We hire out survey aircraft to mapping and inspection crews who often work from fields without a runway. We want an electric flying-wing survey drone that takes off and lands vertically, and that survives customers who did not buy it.

1. Volume: 200 aircraft a year.
2. Payload: 1 kg. Normally this is a stabilised day and thermal camera unit that looks from level to straight down and pans through at least 270 degrees. A mapping camera must be able to take its place.
3. Endurance: 70 minutes at 20 m/s, plus two minutes of hover, from 22.2 V lithium packs, which our chargers suit.
4. Take-off mass: 7.5 kg with payload, so that one person can carry it to the launch spot.
5. Size: wingspan up to 2.5 m. Packed in a van, no piece longer than 1.6 m.
6. Rigging: one person, one hand tool, ten minutes. The motors must not start while somebody is rigging it.
7. Ground: it lands on grass and gravel, and it must stand by itself with the battery out.
8. Loads: three times its weight, in gusts and in hard landings.
9. Weather: days of 40 °C in full sun, and showers. Water must not collect inside.
10. Repair: our depot must be able to change the propellers, their motors and whatever touches the ground first, with hand tools.
11. Price: no more than €15,000 with cameras and one battery. Tooling for the airframe may cost €40,000 in all.
12. Maker: a small drone workshop. It has no laminating room and nobody trained in lay-up.

The designer's answer:

**Loads that the brief sets**

1. **Design mass.** The target is 7.5 kg. My estimate is 8.6 kg with the camera unit and 8.9 kg with a full 1 kg payload, so I size for 8.9 kg, or 87 N. At 3 g each wing half lifts 131 N. x runs forward and y left from the middle of the rotor pattern.

**Hover and cruise want different propellers**

2. **Four fixed lift rotors and a separate pusher.** Tilting the front rotors would save a motor, but adds two loaded pivots to a hire machine. The propellers don't suit it either: with 127 mm of pitch, 20 m/s needs at least 20 / 0.127 × 60 = 9,450 rpm, and the lift motors peak at 7,900.

3. **Lift drives.** Each 15-inch propeller gives 37 N at 0.67 N m. The front pair carries about 55 % of the weight, 24 N each, which takes 24 × 0.67 / 37 = 0.43 N m against 0.45 rated. Full thrust is 4 × 37 / 87 = 1.7 times the weight. I would like more, but larger propellers need longer booms. Hovering craft usually have about twice their weight, so that a gust can't drop them on the crew: the lift motors must be stronger, for 2 × 24 = 48 N at each front propeller, and booms, controllers, wing connectors and battery worked out again. The model that follows still has the weaker motors, and no aircraft goes out on hire until they are changed.

4. **Booms.** The rotors stand at x = ±418, y = ±380. The rear discs then clear the trailing edge by 15 mm in plan. Each boom is a 22.2 × 0.9 mm tube of aluminium 6061-T6, held by two clamps 216 mm apart. Full thrust puts 37 N × 318 mm = 11.8 N m between the clamps. The weakest section is at a 12 mm lead hole: about 68 MPa nominal, some 205 MPa at the hole's edge, against a yield of 276. The holes are in the upper wall, which thrust compresses.

5. **Folding pusher.** The blades sweep a radius of 149 mm round an axis 166 mm above the ground. The 17 mm left is too little over grass, so they fold when the motor stops. Each spring gives 8 N mm; a blade's weight needs 5.3. Cruise takes roughly 200 W at the shaft, or 0.27 N m at 7,000 rpm, against 0.52 rated.

6. **Battery.** With an assumed lift-to-drag ratio of 11 and a drive efficiency of 0.7, cruise takes 87 / 11 × 20 / 0.7 = 226 W, plus 28 W for electronics. Seventy minutes and two of hover need about 340 Wh. At 80 % discharge that is 19 Ah; a 22 Ah pack leaves room for ageing. Its 10C rating gives 220 A, against 172 A in transition with the present lift motors. At 48 N each would draw about 32 × (48 / 37)^1.5 = 47 A instead of 32: 172 + 4 × 15 = 232 A from the pack, and 94 A through a wing connector made for 70.

**Balance with 2.5 kg in the nose**

7. **Battery against the nose former.** It lies from x = 175 to 380 and puts the balance point near x = 41. I estimate the neutral point at 13 to 24, a margin of 5 to 8 % of the mean chord. Moving the pack aft would unload the front motors but use up that margin. Foam bumpers of other lengths trim it.

8. **Legs.** Without the battery the balance point is (8.6 × 41 − 2.5 × 277.5) / 6.1 = −56. The main legs therefore rake aft to feet at x = −100. A nose leg stands at x = 404, and a skid guards the tail. Bonded into its socket, a broken nose leg would leave its stub in the hull. It is bonded to a printed collar instead, which two screws hold to the socket from below.

**A wing that comes off and sits in the sun**

9. **Formed ASA skins.** Glass laminate would be lighter, but the maker cannot lay it up. Injection moulds for panels this long would exceed the tooling limit. Vacuum-formed sheet needs only simple tools: 0.75 mm on the wings, 0.9 mm on the body. The price is mass: 0.9 m² × 0.75 mm of wing skin weighs 0.7 kg. Foam webs split the skins into narrow panels.

10. **Room to grow.** ASA expands far more than carbon. The 14 mm spar is bonded in the four inner plywood ribs and slides in the four outer ASA ribs and the tip cap. The outer 625 mm grow about 2.4 mm over 40 K. Some 20 mm of spar sits in the cap, with 3 mm free beyond its end for cold days.

11. **Root joint.** Two carbon joiners, 20 and 10 mm, locate each panel, and one screw locks it. The power and signal connector mates as the wing slides home. At 3 g the root sees about 94 N × 0.38 m = 36 N m: 133 MPa in the main joiner, without relief from the wing's own weight. Just outboard of the joiners the spar takes 63 N × 0.28 m = 18 N m, or 145 MPa if the skins carry none of it.

12. **Elevons.** A linkage with two 18 mm arms moves each by ±20 degrees. With a pessimistic hinge coefficient of 0.5, 20 m/s needs 0.15 N m; the servo is rated at 0.35.

**Cameras under the belly**

13. **Three direct-drive axes on four rubber dampers.** The unit hangs near the balance point, so changing the payload hardly moves it. A 0.35 kg head 5 mm out of balance needs 0.017 N m, against 0.08 rated. Posts stop yaw at ±155 degrees and protect the lead in the hollow shafts. A closed well keeps spray from the hull.

**Making 200 a year**

- Skins and hatches: vacuum formed and trimmed. Upper and lower halves part at the chord plane, so they leave their tools without undercuts.
- Frames, ribs and webs: laser-cut flat sheet, with tenons and slots that place them.
- Cones, tip caps, pylons and boom caps: printed ASA, with no tool to pay for.
- Elevons, nose cores and winglet cores: moulded rigid foam.
- Motor mounts: milled aluminium, which also cools the speed controller inside.
- Bought: motors, servos, cameras, carbon tubes, propellers, and the electronics except the power board.

**Wiring, assembly and service**

1. Bond the frames into the lower body skin, then close it with the upper skin.
2. Fit electronics through the hatches, the camera unit through its well, and the pusher from behind.
3. Slot ribs and webs together, add spar, tip cap and elevon, and close the wing.
4. Run motor leads through the wing root and inside the booms. Regulator plugs have six pins for 5 V, five for 7.4 V and four for 12 V, so a 7.4 V plug cannot enter a 12 V socket.
5. Clamp the drives to the booms and the booms under the wings.
6. In the field: joiners, wings, two lock screws, battery, hatch. All these screws take a 2.5 mm key. Propellers stay on.

**Check against the brief**

- Volume: the processes suit 200 a year; capacity to be tested. Maker: met, no piece is laid up in the workshop, and the carbon ones are bought.
- Payload 1 kg: lifted by the sums, but with the front motors at 96 % of rating in a steady hover; to be tested with the stronger ones. Thrust reserve for gusts: missed, 1.7 times the weight instead of two.
- Camera travel: met, 300 degrees of pan and level to straight down. At level the legs, and at wide zoom the belly, enter the picture; the buyer must say whether the crews can work with that.
- Mapping camera: missed. It can hang from the same four dampers, but the model has no plate for it: the plate's holes and the camera's lead must be worked out for the camera that the buyer chooses.
- Endurance: about 82 minutes calculated; to be tested.
- 22.2 V: met.
- Mass 7.5 kg: missed, at an estimated 8.9 kg. Formed skins, and the webs and cores that stiffen them, are part of the cause. Question to the buyer: may one person carry 8.9 kg plus what stronger lift motors add? Laminated skins, whose price and saving are still to be worked out, can't cure the miss alone: the formed skins of wings and body (0.5 m² × 0.9 mm) weigh about 0.7 + 0.5 = 1.2 kg in all, and the excess is 1.4 kg.
- Span: met, 2.20 m. Longest piece: met, 1.4 m at most for a panel with boom, winglet and propellers.
- Rigging: one tool met; ten minutes to be tested. No start while rigging: met for the wings, which go on before the battery is plugged in. The hatch closes over a live pack, and only the autopilot, which waits for the arming button, then holds the throttle back. That no single fault can start a motor isn't shown: the controllers need a cut-off that doesn't pass through the autopilot.
- Standing without battery: met, 44 mm inside the line between the main feet. Landing on grass and gravel: to be tested; a level camera head clears the ground by 31 mm.
- 3 g: spar 145 MPa, joiner 133 MPa, and in a level landing nose leg 166 MPa and main leg 46 MPa, by hand sums. Carbon-fibre epoxy with its fibres lengthwise bears over 500 MPa, so tubes and rod hold; their orders must call for that lay-up. Bonded joints, printed sockets and landings on one leg are to be tested.
- Heat and showers: to be tested. Three 7 mm drains empty the battery bay and the bays beside the camera well. The tail misses the need: rain from its air inlet can stand 7 mm deep behind the tail former, between the belly at z = −43 and the former's slot at −36, so the lower skin needs a fourth drain there. The data link and the gimbal controller have finned cases with fans.
- Repair: met for winglets, propellers, drives and main legs, which change together with their boom caps. Met for the skid, which two screws in the camera well release. Met for the nose leg too, which changes together with its collar: two screws under the belly free both, and a broken stub comes out with them. The screws' hold in the printed socket is to be tested.
- Price and tooling: not costed; a priced parts list and tool quotes must be set against €15,000 and €40,000 before release. Formed skins, printed parts and flat frames serve it.
- Also to be flown: the small stability margin.

design.py (build123d, millimetres) builds the pieces and their assembly, and ends with product, the parts list, where each made piece names the folder of its shop programs. Its other words: bodies: what moves as one, the first standing still; joins: how the copies of a body hold; joints: a tree, each at 0 in the pose drawn; flexible: thin and springy; stops: copies that meet at the end of a range; loops: pins that close a linkage; springs: their two ends; cables: drawn only; order: each copy with the way it comes from, and how far; show: about six seconds of the product at work; yearly: how many are made in a year; spec: the ratings, loads, sizes and flows of such a product; drives: what moves each axis; tools: tool points with their payload; balances: it walks, flies, swims or balances. Part 1 of 4:

FILE: design.py
"""Electric VTOL flying-wing survey drone: four lift rotors, a folding pusher, two elevons and a three-axis camera gimbal.

Airframe sizes run from the datum, the middle of the rotor pattern on the wing's chord plane: x forward, y to the left, z up.
"""

import math
from bisect import bisect
from functools import cache

from build123d import *


DATUM_Z = 172  # chord plane above the floor
SIDES = (1, -1)  # left and right; also upper and lower
PLY = 3
GLUE, SEAM, PLAY = 0.1, 0.09, 0.2  # bond line on a frame; half the bond line between two skins; play in a laser-cut or printed seat
CLEAR = {2: 2.2, 2.5: 2.9, 3: 3.4, 4: 4.5}  # clearance holes, ISO 273
TAPPING_D, PILOT_D = 2.9, 2.3  # thread-forming screw and its pilot hole

LEAD_X, LEAD_SWEEP, TRAIL_X, TRAIL_SWEEP = 385, 30, -70, 19  # where the edges meet the centreline, and their sweep
ROOT_Y, ROOT_GAP, TIP_Y = 235, 0.4, 1080
WING_Y = ROOT_Y + ROOT_GAP
SECTION = {1: (0.17, 0.21, 0.12, 0.05), -1: (0.11, 0.09, 0.10, 0.11)}  # shape factors of the reflexed 11 % section, above and below
TRAIL_HALF, WING_SKIN = 0.2, 0.75  # no washout: two degrees of up elevon trim it in cruise
# The spar is bonded in the four inner ribs. It slides in the outer ones and in the tip cap, which are of the skins' plastic and grow with them in the sun.
SPAR_X, SPAR_Z, SPAR_SWEEP, SPAR_D, SPAR_L = 45.5, 3, 22.5, 14, 903  # at the root, where it is mitred
SPAR_BOSS, SPAR_SLIDE = 20, 3  # the tip cap's socket, and the room beyond the spar's end
JOINERS = {"main": (77, 4, 20, 458), "rear": (-50, 0, 10, 406)}  # x, z, diameter, y of the sleeve's end
TUBE_WALL = 1
RIBS = {  # y of the inner face; windows as x, length, height
    "Root rib": (WING_Y, []),
    "Inner boom rib": (354, [(35, 46, 22), (140, 32, 16)]),
    "Outer boom rib": (403, [(22, 14, 9)]),
    "Joiner rib": (455, [(-98, 44, 14)]),  # solid between spar and main sleeve, where it carries the outer wing
    "Elevon rib": (577, [(2, 42, 14), (-59, 48, 20), (-140, 44, 14)]),
    "Mid rib": (700, [(-62, 38, 13), (-116, 36, 17), (-184, 28, 12)]),
    "Outer rib": (900, [(-170, 28, 11), (-208, 16, 12), (-278, 48, 9)]),
    "Tip rib": (1048, [(-251, 20, 9), (-334, 40, 7)]),
}
RIB_NOSE, RIB_TAIL = 3, 30  # a rib stops this far from the leading and the trailing edge
NOSE_CORE, CORE_NOTCH = 13, 9  # the foam behind the leading edge's seam; the wing's ribs stand in notches, this far from the edge
WEB_OFF_SPAR, WEB_SLOT_Z = 14, 2  # webs and ribs are halved into each other at this height
WEBS = {  # they join the skins and divide them into narrow panels: x at the joiner rib, the rib where each ends, and x there
    "Front web": (35, "Tip rib", -268),
    "Middle web": (None, "Tip rib", None),  # behind the spar
    "Rear web": (-135, "Mid rib", -205),
}
LOCK_X, LOCK_Y, LOCK_Z, TAB_W, TAB_T, TAB_HEAD, LOCK_BOSS, LOCK_TOP = 100, 213, 12, 12, 4.76, (24, 8), 11, 31
LOCK_PLAY, LOCK_FLARE, LOCK_WALL, TAB_HOLE = 0.5, 1, 5, (5.5, 4.5)  # all round the tab; the slot's mouth; floor and roof; the hole for the screw's tip
PLUG_X, PLUG_Z, PLUG_SIZE, PLUG_PLAY = 4, 1, (34, 13, 14), 0.5  # wing root connector; the joiners guide it to 0.2
MATING, PLUG_GRIP = (7, 7.2), 0.04
CAP_PLUG, CAP_POCKETS = 10, [(-258, 22, 9), (-338, 54, 10), (-395, 26, 4)]  # the tip cap reaches this far into the skins; its pockets

# Elevon and its drive
ELEVON_Y, ELEVON_GAP, ELEVON_CHORD, ELEVON_NOSE, ELEVON_EDGE, ELEVON_THROW = (580, 1048), 1.5, 52, 5.2, 2, 20
SHROUD, REAR_SPAR_AT = 3.6, 6.3  # the skins end, and the rear spar begins, this far ahead of the hinge line
HINGE_Y, HINGE_D, HINGE_L, KNUCKLE = (620, 830, 1015), 4, 18, (2.4, 5)  # pinned hinge points; knuckle radius and width
HINGE_BLOCK = (14, 10, 9)  # ahead of the rear spar, round the rest of a hinge's shank
LINK_Y, LINK_L, HORN_R, HORN_T, HORN_FOOT = 790, 62, 18, 1.5, (7, 27)  # parallel linkage under the wing
SERVO, SERVO_AXIS, SERVO_SEAT = (30, 10, 30), 7, 13  # case; axis from its end; the servo rib from the linkage
EAR, EAR_PITCH, EAR_AT = (7.5, 7, 2), 38, 4.5  # the servo's two flat ears; their holes, from the rib
SERVO_TRAY, TRAY_WINDOW, TRAY_TENON_W, SERVO_RIB_NOSE = (48, 27, 3.04), 22, 5, 29  # the servo rib ends this far ahead of the servo's middle
SERVO_PLUG, SERVO_PLUG_IN = (8, 3, 8), 5  # and how far it enters the servo
SERVO_BAY, COVER_LAP, ARM_SLOT = (52, 46), 6, (26, 8)
CLEVIS_L, CLEVIS_W, ROD_L, HORN_HOLE = 20, 6, 38, 2.05

# Winglet: z, leading edge, trailing edge, thickness
WINGLET_Y = 1093
WINGLET_ROWS = [(-31, -285, -385, 5), (-25, -268, -425, 10), (-12, -253, -446, 13), (8, -240, -453, 15), (30, -253, -458, 15),
                (140, -326, -485, 12), (255, -401, -513, 8), (269, -412, -516, 7), (275, -424, -511, 4)]
WINGLET_SCREWS = [(-280, 4), (-373, 1)]
WINGLET_SKIN, WINGLET_Z, WINGLET_CORE, CORE_Z = 0.4, (-29, 273), 0.8, (-28, 267)  # where the skins are trimmed; the share of the chord and the heights that the foam fills
WINGLET_SLOTS, WINGLET_SLOT_Z = [(0.12, 0.28), (0.34, 0.5), (0.56, 0.73)], (45, 240)  # in the core: shares of the chord, and heights
WINGLET_PAD = (25, 4)  # hard pads round the screws, and the bar that joins them
BUSH_D, BUSH_L, BUSH_FLANGE, BUSH_GAP = 8, 15, (12, 1), 0.3  # a bush stops short of its insert, so that the screw draws the winglet onto the tip cap
INSERT = (5, 6, 4)  # seat, length and thread of the inserts for winglet and lock screws

# Centre body, inside of its skins. Edges as y, x; rows as x, crown, keel, share of wing in the section, sweep of the row
BODY_SKIN, NOSE_X, TAIL_X = 0.9, 400, -350
FRONT_EDGE = [(0, 545), (20, 480), (52, 400), (68, 369), (87, 343), (113, 322), (150, 299), (200, LEAD_X - 200 * math.tan(math.radians(LEAD_SWEEP)))]
BACK_EDGE = [(0, -640), (34, -350), (45, -270), (61, -205), (88, -168), (125, -147), (165, -139), (200, -141), (230, TRAIL_X - 230 * math.tan(math.radians(TRAIL_SWEEP)))]
BODY_ROWS = [(-440, 14, 31, 0, 0), (-350, 28, 40, 0, 0), (-270, 40, 48, 0.05, -0.8), (-190, 51, 56, 0.3, -2), (-110, 60, 66, 0.85, -3), (-30, 66, 73, 1, -2.6),
             (60, 71, 75, 1, -1.4), (160, 77, 72, 1, 0), (250, 81, 63, 0.95, 0.7), (310, 79, 53, 0.5, 0.6), (355, 71, 45, 0.1, 0.3), (400, 57, 36, 0, 0), (480, 22, 20, 0, 0)]
HUMP_Y, TOOL_Y = 225, (255, 330)  # the hump runs out at HUMP_Y; the forming tool rounds off beyond the root
NOSE_ROWS = [(430, 42, 44, -32, -3), (458, 29, 24, -28, -8), (476, 16, 5, -23, -12), (484, 6, -8, -20, -14)]  # x, half width, top, bottom, widest line
THRUST_Z, TAIL_END = -6, -463
MOTOR_BAY, TAIL_VENT_AT, TAIL_VENT = [(-460, 22), (-455, 24.8), (-428, 26.8), (-418, 22)], (-440, 8), (26, 8)  # x and radius round the pusher motor; its air outlets below
TAIL_ROWS = [(TAIL_END, 26, THRUST_Z + 26, THRUST_Z - 26, THRUST_Z), (-405, 30.5, 24.5, -36.5, -3)]
BYPASS, BYPASS_ANGLE = [(-398, 28), (-408, 28), (-428, 26.7)], 70  # x and radius of the three air ways round the firewall, between its screws
TAIL_INLET, TAIL_INLET_WALL = [(-354, 4, -41), (-394, 12, -26)], 1.6  # sunken ram inlet in the keel: x, half width and height of its ramp
SIDE_VENT_AT, SIDE_VENT = (-360, -15), (12, 7)
CONE_PLUG, CONE_WALL, CONE_GAP, TAIL_PLAY = 10, 1.5, 0.18, 0.28
SEAM_STRIPS = {"nose": (0, 61, 231), "tail": (1, 39, 92)}  # foam behind the body's seam: front or back edge, from y to y
SEAM_LAP, SEAM_BEAD = 6, 1  # a strip's depth, and its height over and under the seam; room for the bead of glue
PITOT_Z, PITOT_D, PITOT_X = -14, 4, (452, 536)
HATCHES = {  # corners of one side as x, y; corner radius; x to which the ledge fills the front; screws
    "front": ([(-8, 76), (300, 76), (376, 52)], 24, 334, [(348, 48), (348, -48)]),
    "rear": ([(-305, 17), (-95, 48)], 12, -119, [(-107, 0)]),
}
HATCH_T, HATCH_GAP = 1, 0.5
LEDGE_T, LEDGE_OUT, LEDGE_IN, LEDGE_GLUE = 1, 6, 6, 0.19
LEDGE_LOW = {"front": 35, "rear": 30}  # a ledge is cut level where its corners hang lowest
TONGUE = (16, 12, 3, 34)  # pad length, width, lip, crown radius
MAST_AT, MAST_LEAN, MAST_L = (-21, 0), 10, 150
WHIP_AT, WHIP_L = (277, 108), 104
SMA_D = 6.35  # 1/4-36 SMA
BUTTON_AT, BUTTON_D = (14, -115), 8
BLISTER_AT, BLISTER, BLISTER_WALL = (128, 162), (32, 20, 14), 1.2
PATCH, COAX_HOLE_X = (18, 18, 5), BLISTER_AT[0] - 17  # the satellite antenna and the hole for its lead

# Frames of the body
NOSE_WALL_X, FRONT_WALL_X, MAIN_WALL_X, REAR_WALL_X, TAIL_WALL_X = 383, 332, 88, -81, -318
FLOOR_Z, FLOOR_W, DECK_Z, TRAY_Z, TRAY_W = -28, 112, 15.2, -18, (60, 116)
FLOOR_NOSE_W = (98, 76)  # the battery floor's width where it passes the front bulkhead, and at the nose former
WELL_Y, SILL_Z = 84, 24  # the gimbal well is shut off from the hull by two walls, two bulkheads and the deck; the main bulkhead's top under the hatch
TENON_W, TENON_Y = 20, {"floor": 24, "deck": 66, "tray": 16}
BUMPERS, BUMPER_Y = {"Front": (3, 24, 24), "Rear": (84, 24, 10)}, 28  # other lengths move the battery to set the balance
BATTERY, BATTERY_TILT = (205, 92, 66), 3  # it slides into the nose with its tail on the rear bumpers, and drops in ahead of them
BATTERY_X = NOSE_WALL_X - BUMPERS["Front"][0] - BATTERY[0] / 2  # balances the aircraft ahead of its neutral point
STRAP_X, STRAP_W, STRAP_T, STRAP_SLOT = (220, 310), 20, 1.5, (22, 2.4)
BOARD, BOARD_CORNER, BOARD_X = (78, 100, 2), 3, 42  # it lifts straight out through the front hatch
BOARD_HOLES = [(x, side * 46) for x in (-35, 18) for side in SIDES]
BATTERY_PADS, BATTERY_HOLE, BATTERY_LEAD = ((8, -7), (8, 7)), 5.2, 6.3  # plus and minus of the 8 AWG pigtail
XT60, XT60_NOSE, XT60_PINS, XT60_PLUG_L = (2.15, 7.65, 15.5, 8.3), (15.35, 13.8, 6.6), (7.2, 2.7), 16  # XT60PW-F: body and nose from its pins, width, height; pitch and holes
FEEDS = {"left": (-18, BOARD[1] / 2 - XT60_NOSE[0], 90), "right": (-18, XT60_NOSE[0] - BOARD[1] / 2, 270), "pusher": (XT60_NOSE[0] - BOARD[0] / 2, -19, 180)}  # place and heading
BOARD_SOCKETS = {"autopilot": (-35, 20), "left servo": (35, 36), "right servo": (35, -36), "data link": (35, 22), "gimbal": (35, -22)}
SOCKET_H, LANE_Z, CABLE_BEND = 4.25, 40, 3.2  # JST GH socket; height of the looms over the deck; least bend in diameters
QS8, QS8_Z, QS8_EARS = (27, 12.5, 20), 49, (42, 2)  # the battery's connector, and its ears' pitch and thickness
QS8_TAB = (100, 58, 58)  # the part of the main bulkhead that holds it: width at the sill and at the top, and the top
AUTOPILOT, AUTOPILOT_X, PAD_T, PORT_PITCH = (76, 46, 18), -132, 5, (16, 12)
PUSHER_ESC, PUSHER_ESC_X = (64, 30, 12), -222
RADIO, GIMBAL_BOARD, MODULE_AT = (44, 30, 12), (36, 30, 9), (64, -2)  # on the front of the main bulkhead, sockets up
CASE_FINS = (1, 10, 3, 9)  # on these two: thickness, height, pitch and count
CASE_FAN, FAN_BLADES = (22, 10), (6, 7, 20, 7)  # their built-in fans: well and hub; the blades' length, radius, lean and count
COMPASS, COMPASS_Z = (20, 20, 6), 43  # in the nose, far from the motors' leads
NOSE_WINDOW_Z, NOSE_WINDOW, HOSE_WAY_Y, HOSE_WAY = 17, (70, 26), -51, (12, 6)  # in the nose former: to reach the compass; for its lead and the pitot's hose
RECEIVER, RECEIVER_AT, AIRSPEED, AIRSPEED_AT = (24, 16, 7), (62, -6), (20, 16, 9), (-60, -4)
INLET_AT, INLET = (290, 26), (36, 10)  # cooling air slots in the belly
DRAIN_D, DRAIN_OFF = 7, 7  # a drain at the lowest point of the battery bay and of each bay beside the gimbal well, this far from the walls
DRAINS = [(MAIN_WALL_X + PLY + DRAIN_OFF, 0), *((MAIN_WALL_X - DRAIN_OFF, side * (WELL_Y + PLY + DRAIN_OFF)) for side in SIDES)]
GIMBAL_PLUG, GIMBAL_PLUG_Y = (18, 10, 11), -72  # in the deck, reached from the well
FEED_WAY_AT, FEED_WAY = (-52, 28), (18, 9)  # for the pusher's supply, in the rear bulkhead

# Legs
STRUT_FOOT_X, STRUT_RAKE, STRUT_D, STRUT_L = 404, 21, 6, 148
STRUT_SOCKET, STRUT_TENON_H = (20, -47.5, -38), 7  # the socket's width, and its bottom at back and front; it is a beam between two frames, under the battery floor
STRUT_COLLAR = (30, 124, 6.5)  # diameter, lower end along the leg, and the recesses for its screws
COLLAR_SCREWS = [(10, 130), (-10, 133.5)]  # ahead of the leg and behind it; their heads' seats along it
SKID, SKID_T, SKID_SCREWS = [(-84, -71), (-125, -149), (-138, -147), (-122, -67)], 10, (-42, -54)
SKID_TONGUE = (22, -35)  # length and top
# The main legs rake aft, so that the aircraft stands without its battery too, when it balances 55 behind the datum
LEG_FOOT_X, LEG_RAKE, LEG_D, LEG_L, FOOT_D = -100, 25, 12, 124, 24  # under the booms
LEG_SEAT, LEG_SOCKET, LEG_VENT, LEG_GUSSET = 24, (17, 26), 8, 4  # the socket's depth, its diameter at mouth and boom, its vent and its gusset

# Booms and lift drives
BOOM_Y, BOOM_Z, BOOM_D, BOOM_WALL, ROTOR_X = 380, -32, 22.225, 0.9, 418  # 7/8 in tube
BOOM_BORE = 22.3
CLAMP_X, CLAMP_Y, CLAMP_L, CLAMP_GAP, CLAMP_HEAD_Z, CLAMP_BAND = (100, -116), 15.5, 16, 0.8, -9, (34, 13)  # the band's diameter and width
WASHER, DISC_SPRING, DISC_STACK = (9, 4.3, 0.8), (8, 4.2, 0.4, 0.6), 1  # ISO 7089 M4; DIN 2093 A 8, and the height of a pair as fitted
DOWEL_D, DOWEL_L, DOWEL_PRESS, DOWEL_HOLES = 4, (50, 35), 0.03, (4.1, 4.5)  # a dowel at each clamp, flush with the upper skin, locates both skins and the boom; its fit in the hardpoint; the boom's holes
PYLON_X, PYLON_W, PYLON_END, PYLON_WALL = (-131, 117), 42, 32, 2
HARDPOINT, HARDPOINT_TENON, HARDPOINT_Z, PYLON_BOSS = (13, 46, 6.35), 9, -4, 9  # between the boom ribs
LEAD_WAY_X, LEAD_WAY, LEAD_HOLE_D, LEAD_HOLE_PITCH = 32, (50, 14), 12, 29  # the motor leads' way from the wing into the boom
BOOM_GROMMET = (12.4, 9.6, 15, 1)  # outside, bore, flange and its thickness
CUP_D, CUP_H, CUP_WALL, CUP_TOP, CUP_FILLET = 56, 28, 2, 3, 6
NECK_X, SOCKET_X, SOCKET_D, BOOM_STOP, PIN_X = 40, 66, 27, 28, 33  # from the rotor's axis
LEAD_IN, SHAFT_HOLE, LID_THREAD, LUG_HEAD = 0.5, 10, 8, 6.5
LUG, LUG_SCREWS, LUG_Y, SLIT, SAW_D = (21, 12), (48, 60), 16.5, 1.2, 40  # the lug's reach and height
SAW_AT = (56, 27)  # centre of the slitting saw at the end of its cut
LID_T, LID_SCREW_Y, LID_BOSS, PHASE_AT, PHASE_D, MOUNT_WAY = 1.21, 23.5, 8, (13, 13), 9, 16
LIFT_ESC, ESC_PLATE = (38, 30, 9), 2
PROP_R, PROP_PITCH, PROP_HUB = 190, 127, (22, 6.5)  # 15 x 5 in
PROP_ROWS = [(8, 14, 5.5), (24, 19, 4), (48, 32, 3.2), (76, 36, 2.8), (110, 32, 2.3), (145, 25, 1.8), (175, 17, 1.3), (PROP_R, 7, 0.8)]  # radius, chord, thickness
PROP_ANGLES = (0, 55, 95, 95)
MOTORS = {  # outrunners: bell, height, base thickness, stator, stack, shaft, bore, bearing, stud, base screws and seat screws (thread, circle, count)
    "lift": dict(d=56, h=25, base=4, stator=49, stack=12, shaft=5, bore=0, bearing=(11, 5), stud=(4, 5), feet=(3, 25, 4), seat=(3, 12, 2)),
    "pusher": dict(d=42, h=50, base=5, stator=35, stack=30, shaft=5, bore=0, bearing=(11, 5), stud=(5, 22), feet=(3, 25, 4), seat=(3, 12, 2)),
    "gimbal": dict(d=35, h=18, base=3.5, stator=28, stack=5, shaft=8, bore=6, bearing=(12, 3.5), stud=None, feet=(2.5, 20, 4), seat=(2.5, 20, 4)),
}

# Pusher
PUSHER_X, SHIELD_D, SHIELD_T = -414, 37, 1.5  # the motor's base, and the heat shield under it
FIREWALL_X, FIREWALL_D, FIREWALL_T, FIREWALL_WEB, FIREWALL_RIM = PUSHER_X + SHIELD_T, 45.8, 8, 3, 5.5
FIREWALL_SCREWS, FIREWALL_SEAT, FIREWALL_WAYS = (0, 120, 240), 27, (25, 8)  # angles; spot faces' radius; lead holes' circle and size
FIREWALL_BORE, FIREWALL_THREAD = 12, 7.5
SPINNER, SPINNER_ARC = (44, 20, 14.5, 2), 30  # base, top, height, rim; radius of the flank
SPINNER_VENTS, SPINNER_VENT_D = (None, 27, 6), 6  # over the bell's cooling holes
YOKE, BLADE_AT, BLADE_ROOT, YOKE_ROLL, YOKE_CORNER = (44, 15, 12), (15, 7), (8, 4.9), -25, 2  # hinge as radius, height; the root's width and radius
FORK_FLOOR, HINGE_HOLE = BLADE_AT[1] - BLADE_ROOT[1] - 0.1, 4.1
BLADE_BOLT, M3_WASHER = (4, 20, 3, 7), (7, 3.2, 0.5)  # shoulder and thread, each with its length; ISO 7089 M3
SPRING_WIRE, SPRING_R, SPRING_TURNS, SPRING_PITCH, SPRING_BEND, SPRING_FREE = 0.6, 2.8, 7, 0.62, 0.9, 45  # closing spring: 8 N mm folded, against 5.3 of the blade's weight
SPRING_TAIL, SPRING_HOOK, SPRING_HOLE = (7, 2.5), (8.6, 9), (0.8, 3)  # from the hinge, and length: of the leg in the yoke and of the one over the blade; the yoke's hole
BLADE_PITCH = 203  # 12 x 8 in
BLADE_ROWS = [(9, 7, 7), (22, 12, 5), (42, 23, 3.6), (66, 27, 3), (92, 24, 2.4), (116, 17, 1.7), (134, 6, 1)]  # from the hinge, chord, thickness

# Gimbal
GIMBAL_X, HEAD_Z, WELL_D = 5, -96, 164
DAMPER_D, DAMPER_H, DAMPER_THREAD, DAMPER_STUD, DAMPER_AT = 15, 15, 6, 8, (60, 124)  # wider than the head, so that a driver reaches their screws
ARM_T, ARM_W, ARM_END, ARM_BEND, ARM_WAY, HEAD_GAP, PLATE_LEG = 3.04, 28, 32, 5, 8, 6, 11
HEAD_OFFSET = 10  # off the roll axis, to balance the pitch motor
YAW_STOP, ROLL_STOP, PITCH_STOPS = 155, 45, (-95, 25)  # hard stops, 5 degrees beyond what the controller uses
POST_D, POST_L, PITCH_POST_R, POST_GROOVE, ROLL_TAIL = 6, 20, 33, 2.5, 21  # the stops' posts; the depth of the pitch post's groove; the roll arm's tail
GROMMET = (8.2, 6.6, 3, 9.5, 0.8)  # outside, bore, length, flange and its thickness
HEAD_R, HEAD_FACE, HEAD_W, HEAD_WALL, HEAD_FLOOR, HEAD_SCREW_R = 45, 39, 76, 2, 5, 40
ZOOM, ZOOM_SCREW_X, THERMAL, THERMAL_X, THERMAL_SCREWS = (72, 44, 42), 26, (34, 22, 22), 18.7, (8, 24)
WINDOWS, GLASS_T = {"zoom": (HEAD_FLOOR + ZOOM[2] / 2, 34), "thermal": (HEAD_W - HEAD_WALL - THERMAL[2] / 2 - 3, 18)}, 1  # place across the head, diameter
GASKET = (21, 13, 2)  # round the infrared lens
CAMERA_BOARD, CAMERA_BOARD_X = (24, 16, 5), -20  # on the lid
LEAD_GROOVE, LEAD_GROOVE_AT = (6, 3.5, 39), 135  # for the cameras' lead, under the zoom block: width, depth and length; its angle

ON_BASE, UNDER_TOP = (Align.CENTER, Align.CENTER, Align.MIN), (Align.CENTER, Align.CENTER, Align.MAX)


def tan(degrees):
    return math.tan(math.radians(degrees))


def cos(degrees):
    return math.cos(math.radians(degrees))


def sin(degrees):
    return math.sin(math.radians(degrees))


def smooth(table, at):
    """The row of a table at any value of its first column, on curves that pass through its rows and never overshoot them."""
    def slope(i, c):
        p, q = ((table[k + 1][c] - table[k][c]) / (table[k + 1][0] - table[k][0]) for k in (max(i - 1, 0), min(i, len(table) - 2)))
        return 2 * p * q / (p + q) if p * q > 0 else 0

    k = min(max(bisect([row[0] for row in table], at) - 1, 0), len(table) - 2)
    a, b = table[k], table[k + 1]
    h = b[0] - a[0]
    t = (at - a[0]) / h
    return [(1 + 2 * t) * (1 - t) ** 2 * a[c] + t * (1 - t) ** 2 * h * slope(k, c) + t * t * (3 - 2 * t) * b[c] + t * t * (t - 1) * h * slope(k + 1, c) for c in range(1, len(a))]


def block(x, y, z):
    """A box between two values on each axis."""
    return Solid.make_box(abs(x[1] - x[0]), abs(y[1] - y[0]), abs(z[1] - z[0]), Plane((min(x), min(y), min(z))))


def prism(sketch, low=-120, high=120):
    """A plan outline carried straight through the aircraft."""
    return Solid.extrude(sketch.faces()[0].moved(Pos(0, 0, low)), (0, 0, high - low))


def bore(place, d, start, end):
    """A cylinder along the z axis of a place."""
    return Solid.make_cylinder(d / 2, end - start, Plane(place).offset(start))


def opposite(piece):
    """The other hand of a piece."""
    with BuildPart() as other:
        add(piece)
        mirror(about=Plane.XZ, mode=Mode.REPLACE)
    return other.part


# ---------------------------------------------------------------- lines of the wing

def lead(y):
    return LEAD_X - y * tan(LEAD_SWEEP)


def trail(y):
    return TRAIL_X - y * tan(TRAIL_SWEEP)


def ordinate(share, y, side):
    """Height of the wing section over the chord plane, or depth under it, at a share of its chord."""
    s = min(max(share, 0), 1)
    shape = sum(math.comb(3, i) * k * s ** i * (1 - s) ** (3 - i) for i, k in enumerate(SECTION[side]))
    return (lead(y) - trail(y)) * math.sqrt(s) * (1 - s) * shape + TRAIL_HALF * s


def wing_height(x, y, side):
    return ordinate((lead(abs(y)) - x) / (lead(abs(y)) - trail(abs(y))), abs(y), side)


def wing_half(side, out=0.0, span=(ROOT_Y - 5, TIP_Y + 15), foot=6):
    """The left wing above or below its chord plane, grown by out from the inside of the skin, on a foot past that plane."""
    sections, steps = [], [i / 20 for i in range(21)]
    for y in span:
        point = lambda t: Vector(lead(y) - t * t * (lead(y) - trail(y)), y, side * ordinate(t * t, y, side))
        curve = [Vector(lead(y) + out / cos(LEAD_SWEEP), y, 0)]
        for t in steps[1:]:
            way = (point(min(t + 0.001, 1)) - point(t - 0.001)).normalized()
            curve.append(point(t) + Vector(way.Z, 0, -way.X) * side * out * math.hypot(1, way.Z * tan(LEAD_SWEEP)))
        edge = [curve[-1], *([Vector(trail(y) - out, y, 0)] if out > 0 else [])]
        under = [*edge, Vector(edge[-1].X, y, -side * foot), Vector(curve[0].X, y, -side * foot), curve[0]]
        sections.append(Wire([Edge.make_spline(curve, parameters=steps), *Wire.make_polygon(under, close=False).edges()]))
    return Solid.make_loft(sections, ruled=True)


def hinge_place(y, side=1):
    """On the elevon's hinge line: x forward and square to it, y down, z along it to the left."""
    return Plane((trail(y) + ELEVON_CHORD, side * y, 0), x_dir=(cos(TRAIL_SWEEP), side * sin(TRAIL_SWEEP), 0), z_dir=(-side * sin(TRAIL_SWEEP), cos(TRAIL_SWEEP), 0)).location


def spar_x(y):
    return SPAR_X - (y - WING_Y) * tan(SPAR_SWEEP)


def spar_axis(side=1):
    return Plane((SPAR_X, side * WING_Y, SPAR_Z), (cos(SPAR_SWEEP), side * sin(SPAR_SWEEP), 0), (-sin(SPAR_SWEEP), side * cos(SPAR_SWEEP), 0)).location


def web_line(name):
    """Where a web begins, its sweep, and the y at which it ends."""
    start, rib, end = WEBS[name]
    near, far = RIBS["Joiner rib"][0] + PLY, RIBS[rib][0]
    start, end = (spar_x(y) - WEB_OFF_SPAR if x is None else x for x, y in ((start, near), (end, far)))
    return (start, near), math.degrees(math.atan2(start - end, far - near)), far


def web_place(name, side=1):
    """x along the web, y up."""
    (x, y), sweep, _ = web_line(name)
    return Plane((x, side * y, 0), (-sin(sweep), side * cos(sweep), 0), (side * cos(sweep), sin(sweep), 0)).offset(-PLY / 2).location


def crossings():
    """Web, rib, x of the crossing, its distance along the web, and the width of the two slots."""
    return [(web, rib, x - run * tan(sweep), run / cos(sweep), PLY / cos(sweep) + PLY * tan(sweep) + PLAY)
            for web in WEBS for (x, near), sweep, far in [web_line(web)] for rib, (y, _) in RIBS.items() for run in [y + PLY / 2 - near] if near < y < far]


def winglet_half(share, z):
    """Half the thickness of a winglet inside its skins."""
    return (smooth(WINGLET_ROWS, z)[2] / 2 - WINGLET_SKIN) * 2.6 * math.sqrt(share) * (1 - share) + TRAIL_HALF * share


def winglet_x(share, z):
    front, back, _ = smooth(WINGLET_ROWS, z)
    return front + (back - front) * share


def winglet_curve(z, side, out, reach=1.0):
    """One face of a winglet that lies flat, its height along y, grown by out from the inside of the skin."""
    point = lambda t: Vector(winglet_x(t * t, z), z, side * winglet_half(t * t, z))
    curve = [point(0) + Vector(out, 0, 0)]
    for t in (math.sqrt(reach) * i / 10 for i in range(1, 11)):
        way = (point(t) - point(t - 0.001)).normalized()
        curve.append(point(t) + Vector(way.Z, 0, -way.X) * side * out)
    return Edge.make_spline(curve, parameters=list(range(11)))


WINGLET_STATIONS = (-31, -28, -23, -16, -7, 3, 15, 30, 50, 80, 120, 160, 200, 228, 246, 258, 266, 271, 275)


@cache
def winglet_side(side, out=0.0, foot=6):
    """A winglet on one side of its middle plane, on a foot past that plane."""
    sections = []
    for z in WINGLET_STATIONS:
        curve = winglet_curve(z, side, out)
        nose, tail = curve @ 0, curve @ 1
        edge = [tail, *([tail - Vector(out, 0, 0)] if out > 0 else [])]
        sections.append(Wire([curve, *Wire.make_polygon([*edge, Vector(edge[-1].X, z, -side * foot), Vector(nose.X, z, -side * foot), nose], close=False).edges()]))
    return Solid.make_loft(sections)


@cache
def winglet_inside():
    """The room between a winglet's skins, less the bond lines and the thin trailing edge."""
    sections = []
    for z in WINGLET_STATIONS:
        upper, lower = (winglet_curve(z, side, -GLUE, WINGLET_CORE) for side in SIDES)
        sections.append(Wire([upper, Edge.make_line(upper @ 1, lower @ 1), lower]))
    return Solid.make_loft(sections)


# ---------------------------------------------------------------- lines of the body

def body_edges(y):
    front = smooth(FRONT_EDGE, y)[0] if y < FRONT_EDGE[-1][0] else lead(y)
    back = smooth(BACK_EDGE, y)[0] if y < BACK_EDGE[-1][0] else trail(y)
    full = math.sqrt(max(1 - (max(y - TOOL_Y[0], 0) / (TOOL_Y[1] - TOOL_Y[0])) ** 3, 0))
    return (front + back + full * (front - back)) / 2, (front + back - full * (front - back)) / 2, full


def last(holds, low, high):
    """The highest value between low and high at which something holds."""
    for _ in range(36):
        middle = (low + high) / 2
        low, high = (middle, high) if holds(middle) else (low, middle)
    return low


def row_x(row, y):
    return row + smooth(BODY_ROWS, row)[3] * y * y / 1000


@cache
def row_end(row):
    return last(lambda y: body_edges(y)[1] < row_x(row, y) < body_edges(y)[0], 0, TOOL_Y[1])


def row_height(row, y, side):
    """An oval at nose and tail; between them the wing's section with the body's hump faired over it."""
    crown, keel, share, _ = smooth(BODY_ROWS, row)
    y, end, high = abs(y), row_end(row), crown if side > 0 else keel
    front, back, full = body_edges(y)
    wing = full * ordinate((front - row_x(row, y)) / (front - back), y if y > 100 else 50 + y * y / 200, side)
    hump = max(1 - (y / end) ** 2 * (1 + (end / HUMP_Y) ** 8) ** 0.25, 0) ** 2.4
    return share * (wing * (1 - hump) + high * hump) + (1 - share) * high * math.sqrt(max(1 - (y / end) ** 2, 0))


def body_height(x, y, side):
    return row_height(last(lambda row: row_x(row, y) < x, BODY_ROWS[0][0], BODY_ROWS[-1][0]), y, side)


@cache
def body_net(side, rows=58, across=36):
    """Points inside the skin, row by row, each with its outward normal."""
    def point(row, turn):
        y = row_end(row) * cos(turn)
        return Vector(row_x(row, y), y, side * row_height(row, y, side) if 0 < turn < 180 else side * TRAIL_HALF)

    net = []
    for i in range(rows + 1):
        row, line = BODY_ROWS[0][0] + (BODY_ROWS[-1][0] - BODY_ROWS[0][0]) * i / rows, []
        for turn in (180 * j / across for j in range(across + 1)):
            over = point(row, turn + 0.5) - point(row, turn - 0.5) if 0 < turn < 180 else Vector(0, 0, side * cos(turn))
            normal = (point(row + 4, turn) - point(row - 4, turn)).cross(over).normalized() * -side
            line.append((point(row, turn), normal if 0 < i < rows else Vector(0, normal.Y, normal.Z) / (1 - normal.X ** 2)))
        for edge, near in ((0, 1), (-1, -2)):  # a formed sheet rounds a sharp edge
            line[edge] = line[edge][0], line[edge][1] + Vector(0, 0, line[near][1].Z / 2)
        net.append(line)
    return net


@cache
def body_half(side, out=0.0, foot=6):
    """The centre body above or below the chord plane, grown by out from the inside of the skin, on a foot past that plane."""
    sections = []
    for line in body_net(side):
        curve, steps = [point + normal * out for point, normal in line], list(range(len(line)))
        under = [Vector(p.X, p.Y, -side * foot) for p in curve]
        arch = [Edge.make_spline(curve, parameters=steps), Edge.make_line(curve[-1], under[-1])]
        base = [Edge.make_spline(under[::-1], parameters=steps), Edge.make_line(under[0], curve[0])]
        sections.append(Wire(arch + base if side > 0 else base + arch))
    return Solid.make_loft(sections)


@cache
def on_skin(x, y, side=1, height=body_height):
    """A place on the inside of a skin, its z axis square to it and outward."""
    normal = Vector(height(x - 1, y, side) - height(x + 1, y, side), height(x, y - 1, side) - height(x, y + 1, side), 2 * side).normalized()
    return Plane((x, y, side * height(x, y, side)), x_dir=Vector(1, 0, 0) - normal * normal.X, z_dir=normal).location


def bulge(x, y, radius):
    """How far the upper skin falls and rises from its tangent plane within a radius."""
    place = on_skin(x, y)
    ring = [(place * Pos(radius * cos(a), radius * sin(a))).position for a in range(0, 360, 45)]
    offs = [0, *((body_height(p.X, p.Y, 1) - p.Z) * Plane(place).z_dir.Z for p in ring)]
    return min(offs), max(offs)


def under_skin(x, y, radius, depth=0.0):
    return on_skin(x, y) * Pos(0, 0, bulge(x, y, radius)[0] - depth - GLUE)


def over_skin(x, y, radius):
    return on_skin(x, y) * Pos(0, 0, bulge(x, y, radius)[1] + BODY_SKIN + GLUE)


def end_row(x, out):
    """The body's oval at x, as a row of the nose or tail cone."""
    crown, keel, _, _ = smooth(BODY_ROWS, x)
    return x, row_end(x) + out, crown + out, -keel - out, 0


def pod(rows, inset=0.0, count=10):
    """A smooth solid along x through oval rows."""
    sections = []
    for k in range(count + 1):
        x = rows[0][0] + (rows[-1][0] - rows[0][0]) * sin(75 * k / count) / sin(75)
        wide, top, bottom, mid = smooth(rows, x)
        ring = [Vector(x, (wide - inset) * cos(a), mid + sin(a) * ((top - mid if a < 180 else mid - bottom) - inset)) for a in range(270, 630, 15) for a in [a % 360]]
        sections.append(Wire([Edge.make_spline(ring, periodic=True, parameters=list(range(25)))]))
    return Solid.make_loft(sections)


def frame_outline(place, start, end, height):
    """The outline of an upright plate that stands at a place between two skins, from start to end along it."""
    stations = [start + (end - start) * (1 - cos(180 * k / 24)) / 2 for k in range(25)]
    corners = lambda u: [(place * Pos(u + du, 0, w)).position for du in (-GLUE, GLUE) for w in (0, PLY)]
    top, bottom = ([(u, side * (min(height(p.X, p.Y, side) for p in corners(u)) - GLUE)) for u in stations] for side in SIDES)
    with BuildSketch() as outline:
        with BuildLine():
            for curve in (top, bottom):
                Spline(curve)
            for k in (0, -1):
                Line(top[k], bottom[k])
        make_face()
    return outline.sketch


def hatch_outline(which, grow=0.0):
    corners, radius, _, _ = HATCHES[which]
    with BuildSketch() as outline:
        Polygon(*[(x, -y) for x, y in corners], *corners[::-1], align=None)
        fillet(outline.vertices(), radius)
        if grow:
            offset(amount=grow)
    return outline.sketch


def ledge_opening(which):
    with BuildSketch() as opening:
        add(hatch_outline(which, -LEDGE_IN))
        split(bisect_by=Plane.YZ.offset(HATCHES[which][2]), keep=Keep.BOTTOM)
        fillet(opening.vertices().group_by(Axis.X)[-1], 8)
    return opening.sketch


def elevon_bay():
    with BuildSketch() as bay:
        inner, outer = ((trail(y) + ELEVON_CHORD + SHROUD / cos(TRAIL_SWEEP), y) for y in ELEVON_Y)
        Polygon(inner, outer, (outer[0] - 2 * ELEVON_CHORD, outer[1]), (inner[0] - 2 * ELEVON_CHORD, inner[1]), align=None)
        fillet(bay.vertices(), 2)
    return bay.sketch


def outline_at(place, kind, *sizes):
    with BuildSketch() as outline:
        kind(*sizes)
    return outline.sketch.moved(place)


def lower_wing_openings():
    return {"servo bay": outline_at(Pos(SERVO_BAY_AT) * Rot(0, 0, TRAIL_SWEEP), RectangleRounded, *SERVO_BAY, 5),
            "way for the motor leads": outline_at(Pos(LEAD_WAY_X, BOOM_Y), SlotOverall, *LEAD_WAY),
            **{f"hole for pylon boss {k + 1}": outline_at(Pos(x, BOOM_Y + y), Circle, PYLON_BOSS / 2 + 1) for k, (x, y) in enumerate(CLAMP_SCREWS)}}


def belly_openings():
    return {"slot for the skid": outline_at(Pos(REAR_WALL_X - SKID_TONGUE[0] / 2, 0), RectangleRounded, SKID_TONGUE[0] + 2, SKID_T + 2, 2),
            **{f"cooling inlet {k + 1}": outline_at(Pos(INLET_AT[0], side * INLET_AT[1]), SlotOverall, *INLET) for k, side in enumerate(SIDES)},
            "gimbal well": outline_at(Pos(GIMBAL_X, 0), Circle, WELL_D / 2)}


def skin_holes(which):
    """Drilled holes of a body skin or hatch: place and diameter."""
    if which in HATCHES:
        return [(on_skin(*at), CLEAR[4]) for at in HATCHES[which][3]]
    if which == "lower":
        return [(STRUT * Pos(0, 0, last(lambda s: -(p := (STRUT * Pos(0, 0, s)).position).Z > body_height(p.X, 0, -1), 0, STRUT_L)), STRUT_COLLAR[0] + 1),
                *[(on_skin(*at, -1), DRAIN_D) for at in DRAINS]]
    return [(on_skin(*MAST_AT), 6.6), (on_skin(*WHIP_AT), 6.6), (on_skin(*BUTTON_AT), BUTTON_D + 0.3),
            *[(on_skin(COAX_HOLE_X, side * BLISTER_AT[1]), 5) for side in SIDES],
            *[(Pos(LOCK_X, side * LOCK_Y, body_height(LOCK_X, LOCK_Y, 1)), LOCK_BOSS + 1) for side in SIDES]]


def dowel_holes(side):
    """Drilled holes of a left wing skin: place and diameter."""
    return [(Pos(x, BOOM_Y, side * wing_height(x, BOOM_Y, side)) * Rot(90 - 90 * side, 0, 0), DOWEL_D + PLAY) for x in CLAMP_X]


# Places that several pieces share
CLAMP_SCREWS = [(x, side * CLAMP_Y) for x in CLAMP_X for side in SIDES]
SERVO_MID = LINK_L + SERVO_AXIS - SERVO[0] / 2
SERVO_BAY_AT = tuple((hinge_place(LINK_Y) * Pos(SERVO_MID, 0, -SERVO[2] / 2)).position)[:2]
STRUT = Pos(STRUT_FOOT_X, 0, STRUT_D / 2 - DATUM_Z) * Rot(0, -STRUT_RAKE, 0)
LEG = Pos(LEG_FOOT_X, 0, FOOT_D / 2 - DATUM_Z - BOOM_Z) * Rot(0, LEG_RAKE, 0)  # the middle of a foot, from the boom's axis
FEED_PLACES = {name: Pos(x, y, BOARD[2]) * Rot(0, 0, heading) for name, (x, y, heading) in FEEDS.items()}  # on the power board
DAMPER_HOLES = [(a * DAMPER_AT[0] / 2, b * DAMPER_AT[1] / 2) for a in SIDES for b in SIDES]
ROOT_RIB_Y = ROOT_Y - PLY


def rib_place(y, side=1):
    return Plane.XZ.offset(-y - PLY if side > 0 else y).location


def wall_place(x):
    return Plane.YZ.offset(x).location


def upright(place, along, side=1):
    """A plate square to the hinge line, its inboard face that far outboard of a hinge place."""
    return place * Pos(0, 0, along + PLY if side > 0 else -along) * Rot(180, 0, 0)


def rear_spar_place(side=1):
    middle = hinge_place(sum(ELEVON_Y) / 2, side)
    return middle * Pos(REAR_SPAR_AT + (PLY if side < 0 else 0), 0, 0) * Plane((0, 0, 0), x_dir=(0, 0, side), z_dir=(side, 0, 0)).location


def along_hinge(y):
    return (y - sum(ELEVON_Y) / 2) / cos(TRAIL_SWEEP)


# ---------------------------------------------------------------- centre body

def body_skin(side):
    with BuildPart() as skin:
        add(body_half(side, BODY_SKIN))
        add(block((TAIL_X, NOSE_X), (-ROOT_Y, ROOT_Y), (side * SEAM, side * 120)), mode=Mode.INTERSECT)
        add(body_half(side), mode=Mode.SUBTRACT)
        cut_outs = [hatch_outline(which, HATCH_GAP) for which in HATCHES] if side > 0 else belly_openings().values()
        add([prism(outline) for outline in cut_outs], mode=Mode.SUBTRACT)
        add([bore(place, d, -5, 5) for place, d in skin_holes("upper" if side > 0 else "lower")], mode=Mode.SUBTRACT)
    return skin.part


def make_upper_body_skin():
    return body_skin(1)


def make_lower_body_skin():
    return body_skin(-1)


def seam_strip(which):
    """Bonded behind the body's seam on the left, so that both skins lap onto it."""
    edge, start, end = SEAM_STRIPS[which]
    on_edge = lambda y: Vector(body_edges(y)[edge], y)
    inward = lambda y: (on_edge(y + 0.5) - on_edge(y - 0.5)).normalized().rotate(Axis.Z, 90 - 180 * edge)
    inner, outer = ([on_edge(y) + inward(y) * depth for k in range(21) for y in [start + (end - start) * k / 20]] for depth in (SEAM_LAP, SEAM_BEAD))
    with BuildPart() as strip:
        with BuildSketch():
            with BuildLine():
                for curve in (inner, outer):
                    Spline(curve)
                for k in (0, -1):
                    Line(inner[k], outer[k])
            make_face()
        extrude(amount=SEAM_LAP, both=True)
        for side in SIDES:
            add(body_half(side, -LEDGE_GLUE, 2 * SEAM_LAP), mode=Mode.INTERSECT)
    return strip.part


def make_left_nose_strip():
    return seam_strip("nose")


def make_right_nose_strip():
    return opposite(seam_strip("nose"))


def make_left_tail_strip():
    return seam_strip("tail")


def make_right_tail_strip():
    return opposite(seam_strip("tail"))


def hatch(which):
    with BuildPart() as lid:
        add(body_half(1, HATCH_T))
        add(prism(hatch_outline(which), 5), mode=Mode.INTERSECT)
        add(body_half(1), mode=Mode.SUBTRACT)
        add([bore(place, d, -5, 5) for place, d in skin_holes(which)], mode=Mode.SUBTRACT)
    return lid.part


def ledge(which):
    """The frame that is bonded under the edge of a hatch opening."""
    with BuildPart() as frame:
        add(body_half(1, -LEDGE_GLUE))
        add(prism(hatch_outline(which, LEDGE_OUT), LEDGE_LOW[which]), mode=Mode.INTERSECT)
        add(body_half(1, -LEDGE_GLUE - LEDGE_T), mode=Mode.SUBTRACT)
        add(prism(ledge_opening(which)), mode=Mode.SUBTRACT)
        add([bore(place, d, -5, 5) for place, d in skin_holes(which)], mode=Mode.SUBTRACT)
    return frame.part


def make_front_hatch():
    return hatch("front")


def make_rear_hatch():
    return hatch("rear")


def make_front_ledge():
    return ledge("front")


def make_rear_ledge():
    return ledge("rear")


def make_hatch_tongue():
    pad, wide, lip, crown = TONGUE
    step = LEDGE_GLUE + LEDGE_T + PLAY
    with BuildPart() as tongue:
        with BuildSketch(Plane.XZ):
            Polygon((-lip, -step - 2), (pad, -step - 2), (pad, 0), (2, 0), (2, -step), (1 - lip, -step), (-lip, -step - 0.8), align=None)
        revolve(axis=Axis((0, 0, -crown), (1, 0, 0)))
        Box(3 * pad, wide, crown, mode=Mode.INTERSECT)
    return tongue.part

def make_nose_cone():
    rows = [end_row(NOSE_X + CONE_GAP, BODY_SKIN), *NOSE_ROWS]
    plug = [end_row(x, -PLAY) for x in (NOSE_X - CONE_PLUG, NOSE_X + 1)]
    room = [end_row(x, -GLUE - CONE_WALL) for x in (NOSE_X - CONE_PLUG - 1, NOSE_X)] + [(x, w - 1.7, top - 2, low + 1.6, mid) for x, w, top, low, mid in NOSE_ROWS[:2]] + [(474, 8, -5, -21, PITOT_Z)]
    with BuildPart() as cone:
        add(pod(rows))
        add(pod(plug, count=2))
        add(pod(room), mode=Mode.SUBTRACT)
        add(bore(Pos(0, 0, PITOT_Z) * Rot(0, 90, 0), PITOT_D + PLAY, *PITOT_X), mode=Mode.SUBTRACT)
    return cone.part


def tail_inlet(grow=0.0):
    """The room under the ramp of the ram inlet."""
    return Solid.make_loft([Wire.make_polygon([(x, -half - grow, z + grow), (x, half + grow, z + grow), (x, half + grow, -50), (x, -half - grow, -50)]) for x, half, z in TAIL_INLET], ruled=True)


def make_tail_cone():
    axis, seat = Pos(0, 0, THRUST_Z) * Rot(0, 90, 0), FIREWALL_X + FIREWALL_T
    neck, thrust_line = FIREWALL_D / 2 - 2, Axis((0, 0, THRUST_Z), (1, 0, 0))
    room = [(seat + 3, 28.5, 22.5, -34.5, -3), (-388, 30, 24, -36, -2), *(end_row(x, -GLUE - CONE_WALL) for x in (TAIL_X - 8, TAIL_X + CONE_PLUG + 1))]
    with BuildPart() as cone:
        add(pod([*TAIL_ROWS, end_row(TAIL_X - CONE_GAP, BODY_SKIN)], count=6))
        add(pod([end_row(x, -TAIL_PLAY) for x in (TAIL_X - 1, TAIL_X + CONE_PLUG)], count=2))
        add(pod(room, count=14) - tail_inlet(TAIL_INLET_WALL), mode=Mode.SUBTRACT)
        add(tail_inlet(), mode=Mode.SUBTRACT)
        add(bore(axis, 2 * neck - 1, seat - 1, seat + 4), mode=Mode.SUBTRACT)
        add(bore(axis, FIREWALL_D + PLAY, TAIL_END - 1, seat), mode=Mode.SUBTRACT)
        with BuildSketch(Plane.XY.offset(THRUST_Z)):
            Polygon((MOTOR_BAY[0][0], 0), (MOTOR_BAY[-1][0], 0), *MOTOR_BAY[::-1], align=None)
        revolve(axis=thrust_line, mode=Mode.SUBTRACT)
        for angle in FIREWALL_SCREWS:
            with BuildSketch(Plane(Pos(0, 0, THRUST_Z) * Rot(angle + 150 - BYPASS_ANGLE / 2, 0, 0))):
                Polygon((BYPASS[-1][0], neck - 2), (BYPASS[0][0], neck - 2), *BYPASS, align=None)
            revolve(axis=thrust_line, revolution_arc=BYPASS_ANGLE, mode=Mode.SUBTRACT)
        with BuildSketch(Plane.XY.offset(THRUST_Z)):
            with Locations(*[(TAIL_VENT_AT[0], side * TAIL_VENT_AT[1]) for side in SIDES]):
                SlotOverall(*TAIL_VENT)
        extrude(amount=-FIREWALL_D, mode=Mode.SUBTRACT)
        with BuildSketch(Plane.XZ), Locations(SIDE_VENT_AT):
            SlotOverall(*SIDE_VENT)
        extrude(amount=FIREWALL_D, both=True, mode=Mode.SUBTRACT)
        for place in FIREWALL_BOLTS:
            add([bore(place, CLEAR[3], -6, 1), bore(place, 6.5, 0, 8)], mode=Mode.SUBTRACT)
    return cone.part


def make_left_blister():
    """The oval radome over a satellite antenna."""
    place = on_skin(*BLISTER_AT) * Pos(0, 0, -1)
    dome = lambda less: Solid.make_sphere(1).rotate(Axis.Y, 90).transform_geometry(Matrix([[BLISTER[0] - less, 0, 0, 0], [0, BLISTER[1] - less, 0, 0], [0, 0, BLISTER[2] - less, 0]])).moved(place)
    with BuildPart() as blister:
        add(dome(0))
        add(body_half(1, BODY_SKIN + GLUE), mode=Mode.SUBTRACT)
        add(dome(BLISTER_WALL), mode=Mode.SUBTRACT)
    return blister.part


def make_right_blister():
    return opposite(make_left_blister())


def mortises(shelf, z):
    """Slots for the two tenons of a floor."""
    with BuildSketch() as slots:
        with Locations(*[(side * TENON_Y[shelf], z + PLY / 2) for side in SIDES]):
            Rectangle(TENON_W + PLAY, PLY + PLAY)
    return slots.sketch


def bulkhead(x, half, cut_outs):
    with BuildPart() as wall:
        with BuildSketch():
            add(frame_outline(wall_place(x), -half, half, body_height))
            add(cut_outs, mode=Mode.SUBTRACT)
        extrude(amount=PLY)
    return wall.part


def strut_mortise():
    with BuildSketch() as slot:
        with Locations((0, FLOOR_Z - STRUT_TENON_H / 2)):
            Rectangle(STRUT_SOCKET[0] + PLAY, STRUT_TENON_H + PLAY)
    return slot.sketch


def make_nose_former():
    """The front wall of the battery bay."""
    with BuildSketch() as cuts:
        add([mortises("floor", FLOOR_Z), strut_mortise()])
        with Locations((0, NOSE_WINDOW_Z)):
            SlotOverall(*NOSE_WINDOW)
        with Locations((HOSE_WAY_Y, 0)):
            SlotOverall(*HOSE_WAY, rotation=90)
    return bulkhead(NOSE_WALL_X, row_end(NOSE_WALL_X + PLY) - 0.8, cuts.sketch)


def make_front_bulkhead():
    with BuildSketch() as cuts:
        with Locations((0, 62)):
            RectangleRounded(146, 100, 10)  # under the hatch
        with Locations((0, FLOOR_Z)):
            Rectangle(FLOOR_NOSE_W[0] + 2 * PLAY, BATTERY[2], align=(Align.CENTER, Align.MIN))  # the battery and its floor pass through
        add(strut_mortise())
        with Locations(*[(side * 95, 0) for side in SIDES]):
            Rectangle(20, 2 * SEAM_LAP + PLAY)  # for the nose strips
    return bulkhead(FRONT_WALL_X, 90, cuts.sketch)


def make_main_bulkhead():
    base, crest, top = QS8_TAB
    with BuildSketch() as cuts:
        with Locations((0, SILL_Z + 50)):
            RectangleRounded(176, 100, 10)  # under the hatch
        Polygon((-base / 2, SILL_Z), (base / 2, SILL_Z), (crest / 2, top), (-crest / 2, top), align=None, mode=Mode.SUBTRACT)
        with Locations((0, QS8_Z - (QS8[1] + PLAY) / 2)):
            Rectangle(QS8[0] + 2 * PLAY, top, align=(Align.CENTER, Align.MIN))  # open above: the socket lifts out with the power board
        with Locations(*[(side * QS8_EARS[0] / 2, QS8_Z) for side in SIDES]):
            Circle(CLEAR[4] / 2)
        add([mortises("floor", FLOOR_Z), mortises("deck", DECK_Z)])
        with Locations(*[(side * 122, 0) for side in SIDES]):
            SlotOverall(56, 44)  # cooling air, past the gimbal well
        with Locations(*[(side * 172, 3) for side in SIDES]):
            SlotOverall(30, 22)
    return bulkhead(MAIN_WALL_X, ROOT_RIB_Y, cuts.sketch)


def make_rear_bulkhead():
    with BuildSketch() as cuts:
        add([mortises("deck", DECK_Z), mortises("tray", TRAY_Z)])
        with Locations((0, 35)):
            SlotOverall(76, 22)
        with Locations(FEED_WAY_AT):
            SlotOverall(*FEED_WAY)
        with Locations(*[(side * 116, -1) for side in SIDES]):
            SlotOverall(46, 24)  # cooling air
        with Locations(*[(0, z) for z in SKID_SCREWS]):
            Circle(CLEAR[3] / 2)
    return bulkhead(REAR_WALL_X, ROOT_RIB_Y, cuts.sketch)


def make_tail_former():
    with BuildSketch() as cuts:
        with Locations((0, 6)):
            SlotOverall(50, 32)
        add(mortises("tray", TRAY_Z))
        with Locations((0, -31)):
            SlotOverall(30, 10)
    return bulkhead(TAIL_WALL_X, row_end(TAIL_WALL_X) - 0.8, cuts.sketch)


def root_cut_outs(play=PLAY):
    """What passes from the body into the wing: lock tab and connector."""
    with BuildSketch() as cuts:
        with Locations((LOCK_X, LOCK_Z + TAB_T / 2)):
            Rectangle(TAB_W + 2 * play, TAB_T + 2 * play)
        with Locations((PLUG_X, PLUG_Z)):
            Rectangle(PLUG_SIZE[0] + PLAY, PLUG_SIZE[1] + PLAY)
    return cuts.sketch


def make_body_rib():
    with BuildPart() as rib:
        with BuildSketch():
            add(frame_outline(rib_place(ROOT_RIB_Y), trail(ROOT_Y) + RIB_TAIL + 10, lead(ROOT_Y) - RIB_NOSE - 2, body_height))
            add(root_cut_outs(LOCK_PLAY + LOCK_FLARE), mode=Mode.SUBTRACT)
            for x, z, d, _ in JOINERS.values():
                with Locations((x, z)):
                    Circle(d / 2 + TUBE_WALL + PLAY / 2, mode=Mode.SUBTRACT)
        extrude(amount=PLY)
    return rib.part


def tenons(shelf, *walls):
    with BuildSketch() as tabs:
        with Locations(*[(x + PLY / 2, side * TENON_Y[shelf]) for x in walls for side in SIDES]):
            Rectangle(PLY, TENON_W)
    return tabs.sketch


def make_battery_floor():
    """Its shoulders place the front bulkhead, on whose sill it runs on to the nose former."""
    back, front, (wide, narrow) = MAIN_WALL_X + PLY, FRONT_WALL_X, FLOOR_NOSE_W
    nose = [(front, wide / 2), (front + PLY, wide / 2), (NOSE_WALL_X, narrow / 2)]
    with BuildPart() as floor:
        with BuildSketch():
            with Locations(((back + front) / 2, 0)):
                Rectangle(front - back, FLOOR_W)
            Polygon(*[(x, -y) for x, y in nose], *nose[::-1], align=None)
            add(tenons("floor", MAIN_WALL_X, NOSE_WALL_X))
            with Locations(*[(x, side * (BATTERY[1] + STRAP_T) / 2) for x in STRAP_X for side in SIDES]):
                RectangleRounded(*STRAP_SLOT, 0.5, mode=Mode.SUBTRACT)
            with Locations((sum(STRAP_X) / 2, 0)):
                RectangleRounded(60, 72, 10, mode=Mode.SUBTRACT)
            with Locations(((back + STRAP_X[0]) / 2, 0)):
                SlotOverall(100, 26, mode=Mode.SUBTRACT)  # between the rear bumpers
        extrude(amount=PLY)
    return floor.part


def make_deck():
    """The roof of the gimbal well."""
    back, front = REAR_WALL_X + PLY, MAIN_WALL_X
    with BuildPart() as deck:
        with BuildSketch():
            with Locations(((back + front) / 2, 0)):
                Rectangle(front - back, 2 * (WELL_Y + PLY))
            add(tenons("deck", REAR_WALL_X, MAIN_WALL_X))
            with Locations((BOARD_X, 0)), Locations(*BOARD_HOLES):
                Circle(CLEAR[3] / 2, mode=Mode.SUBTRACT)
            with Locations((GIMBAL_X, 0)), Locations(*DAMPER_HOLES):
                Circle(CLEAR[4] / 2, mode=Mode.SUBTRACT)
            with Locations((GIMBAL_X, GIMBAL_PLUG_Y)):
                Rectangle(GIMBAL_PLUG[0] + PLAY, GIMBAL_PLUG[1] + PLAY, mode=Mode.SUBTRACT)
        extrude(amount=PLY)
    return deck.part


def make_well_wall():
    """Closed-cell foam from the belly to the deck; the main sleeve lies in its upper front corner."""
    (main_x, main_z, main_d, _), (rear_x, rear_z, rear_d, _) = JOINERS.values()
    main_r = main_d / 2 + TUBE_WALL + PLAY / 2
    with BuildPart() as wall:
        with BuildSketch():
            add(frame_outline(rib_place(WELL_Y), REAR_WALL_X + PLY, MAIN_WALL_X, body_height))
            split(bisect_by=Plane.XZ.offset(-DECK_Z))
            with Locations((main_x - main_r, main_z - main_r)):
                RectangleRounded(2 * main_d, 2 * main_d, main_r, align=(Align.MIN, Align.MIN), mode=Mode.SUBTRACT)
            with Locations((rear_x, rear_z)):
                Circle(rear_d / 2 + TUBE_WALL + PLAY / 2, mode=Mode.SUBTRACT)
        extrude(amount=PLY)
    return wall.part


def make_avionics_tray():
    back, front = TAIL_WALL_X + PLY, REAR_WALL_X
    with BuildPart() as tray:
        with BuildSketch():
            Polygon((back, -TRAY_W[0] / 2), (front, -TRAY_W[1] / 2), (front, TRAY_W[1] / 2), (back, TRAY_W[0] / 2), align=None)
            add(tenons("tray", TAIL_WALL_X, REAR_WALL_X))
            with Locations(*[(AUTOPILOT_X, side * 38) for side in SIDES]):
                SlotOverall(60, 14, mode=Mode.SUBTRACT)
            with Locations((AUTOPILOT_X, 0), ((back + PUSHER_ESC_X - PUSHER_ESC[0] / 2) / 2, 0)):
                RectangleRounded(38, 40, 10, mode=Mode.SUBTRACT)
        extrude(amount=PLY)
    return tray.part


def make_lock_block():
    """Takes the wing's lock tab, which the tip of the lock screw pins to its floor. The origin lies under the screw, on the chord plane."""
    wide, reach = LOCK_X - MAIN_WALL_X - PLY, ROOT_RIB_Y - LOCK_Y
    with BuildPart() as lock:
        add(block((-wide, wide), (-reach, reach), (LOCK_Z - LOCK_WALL, LOCK_Z + TAB_T + LOCK_WALL)))
        add(block((-TAB_W / 2 - LOCK_PLAY, TAB_W / 2 + LOCK_PLAY), (-reach, reach), (LOCK_Z - LOCK_PLAY, LOCK_Z + TAB_T + LOCK_PLAY)), mode=Mode.SUBTRACT)
        chamfer([edge for end in lock.faces().filter_by(Plane.XZ) for edge in end.inner_wires()[0].edges()], LOCK_FLARE)
        add(bore(Pos(), LOCK_BOSS, LOCK_Z + TAB_T + LOCK_WALL, LOCK_TOP))
        add([bore(Pos(), CLEAR[4], 0, LOCK_TOP), bore(Pos(), INSERT[0], LOCK_TOP - INSERT[1] - 1, LOCK_TOP)], mode=Mode.SUBTRACT)
    return lock.part


def make_strut_socket():
    """A beam with a tenon in the front bulkhead and one in the nose former, which take the leg's loads on edge. Its blind bore and the floor keep the leg from the battery."""
    wide, heel, toe = STRUT_SOCKET
    back, front, under = FRONT_WALL_X + PLY, NOSE_WALL_X, FLOOR_Z - STRUT_TENON_H
    with BuildPart() as socket:
        with BuildSketch(Plane.XZ):
            Polygon((back, heel), (front, toe), (front, under), (front + PLY, under), (front + PLY, FLOOR_Z), (back - PLY, FLOOR_Z), (back - PLY, under), (back, under), align=None)
        extrude(amount=wide / 2, both=True)
        chamfer([edge for end in (0, -1) for edge in socket.edges().group_by(Axis.X)[end]], LEAD_IN)
        add([bore(STRUT, STRUT_D + PLAY, 0, STRUT_L), *(bore(STRUT * Pos(x, 0), PILOT_D, z, z + 14) for x, z in COLLAR_SCREWS)], mode=Mode.SUBTRACT)
    return socket.part
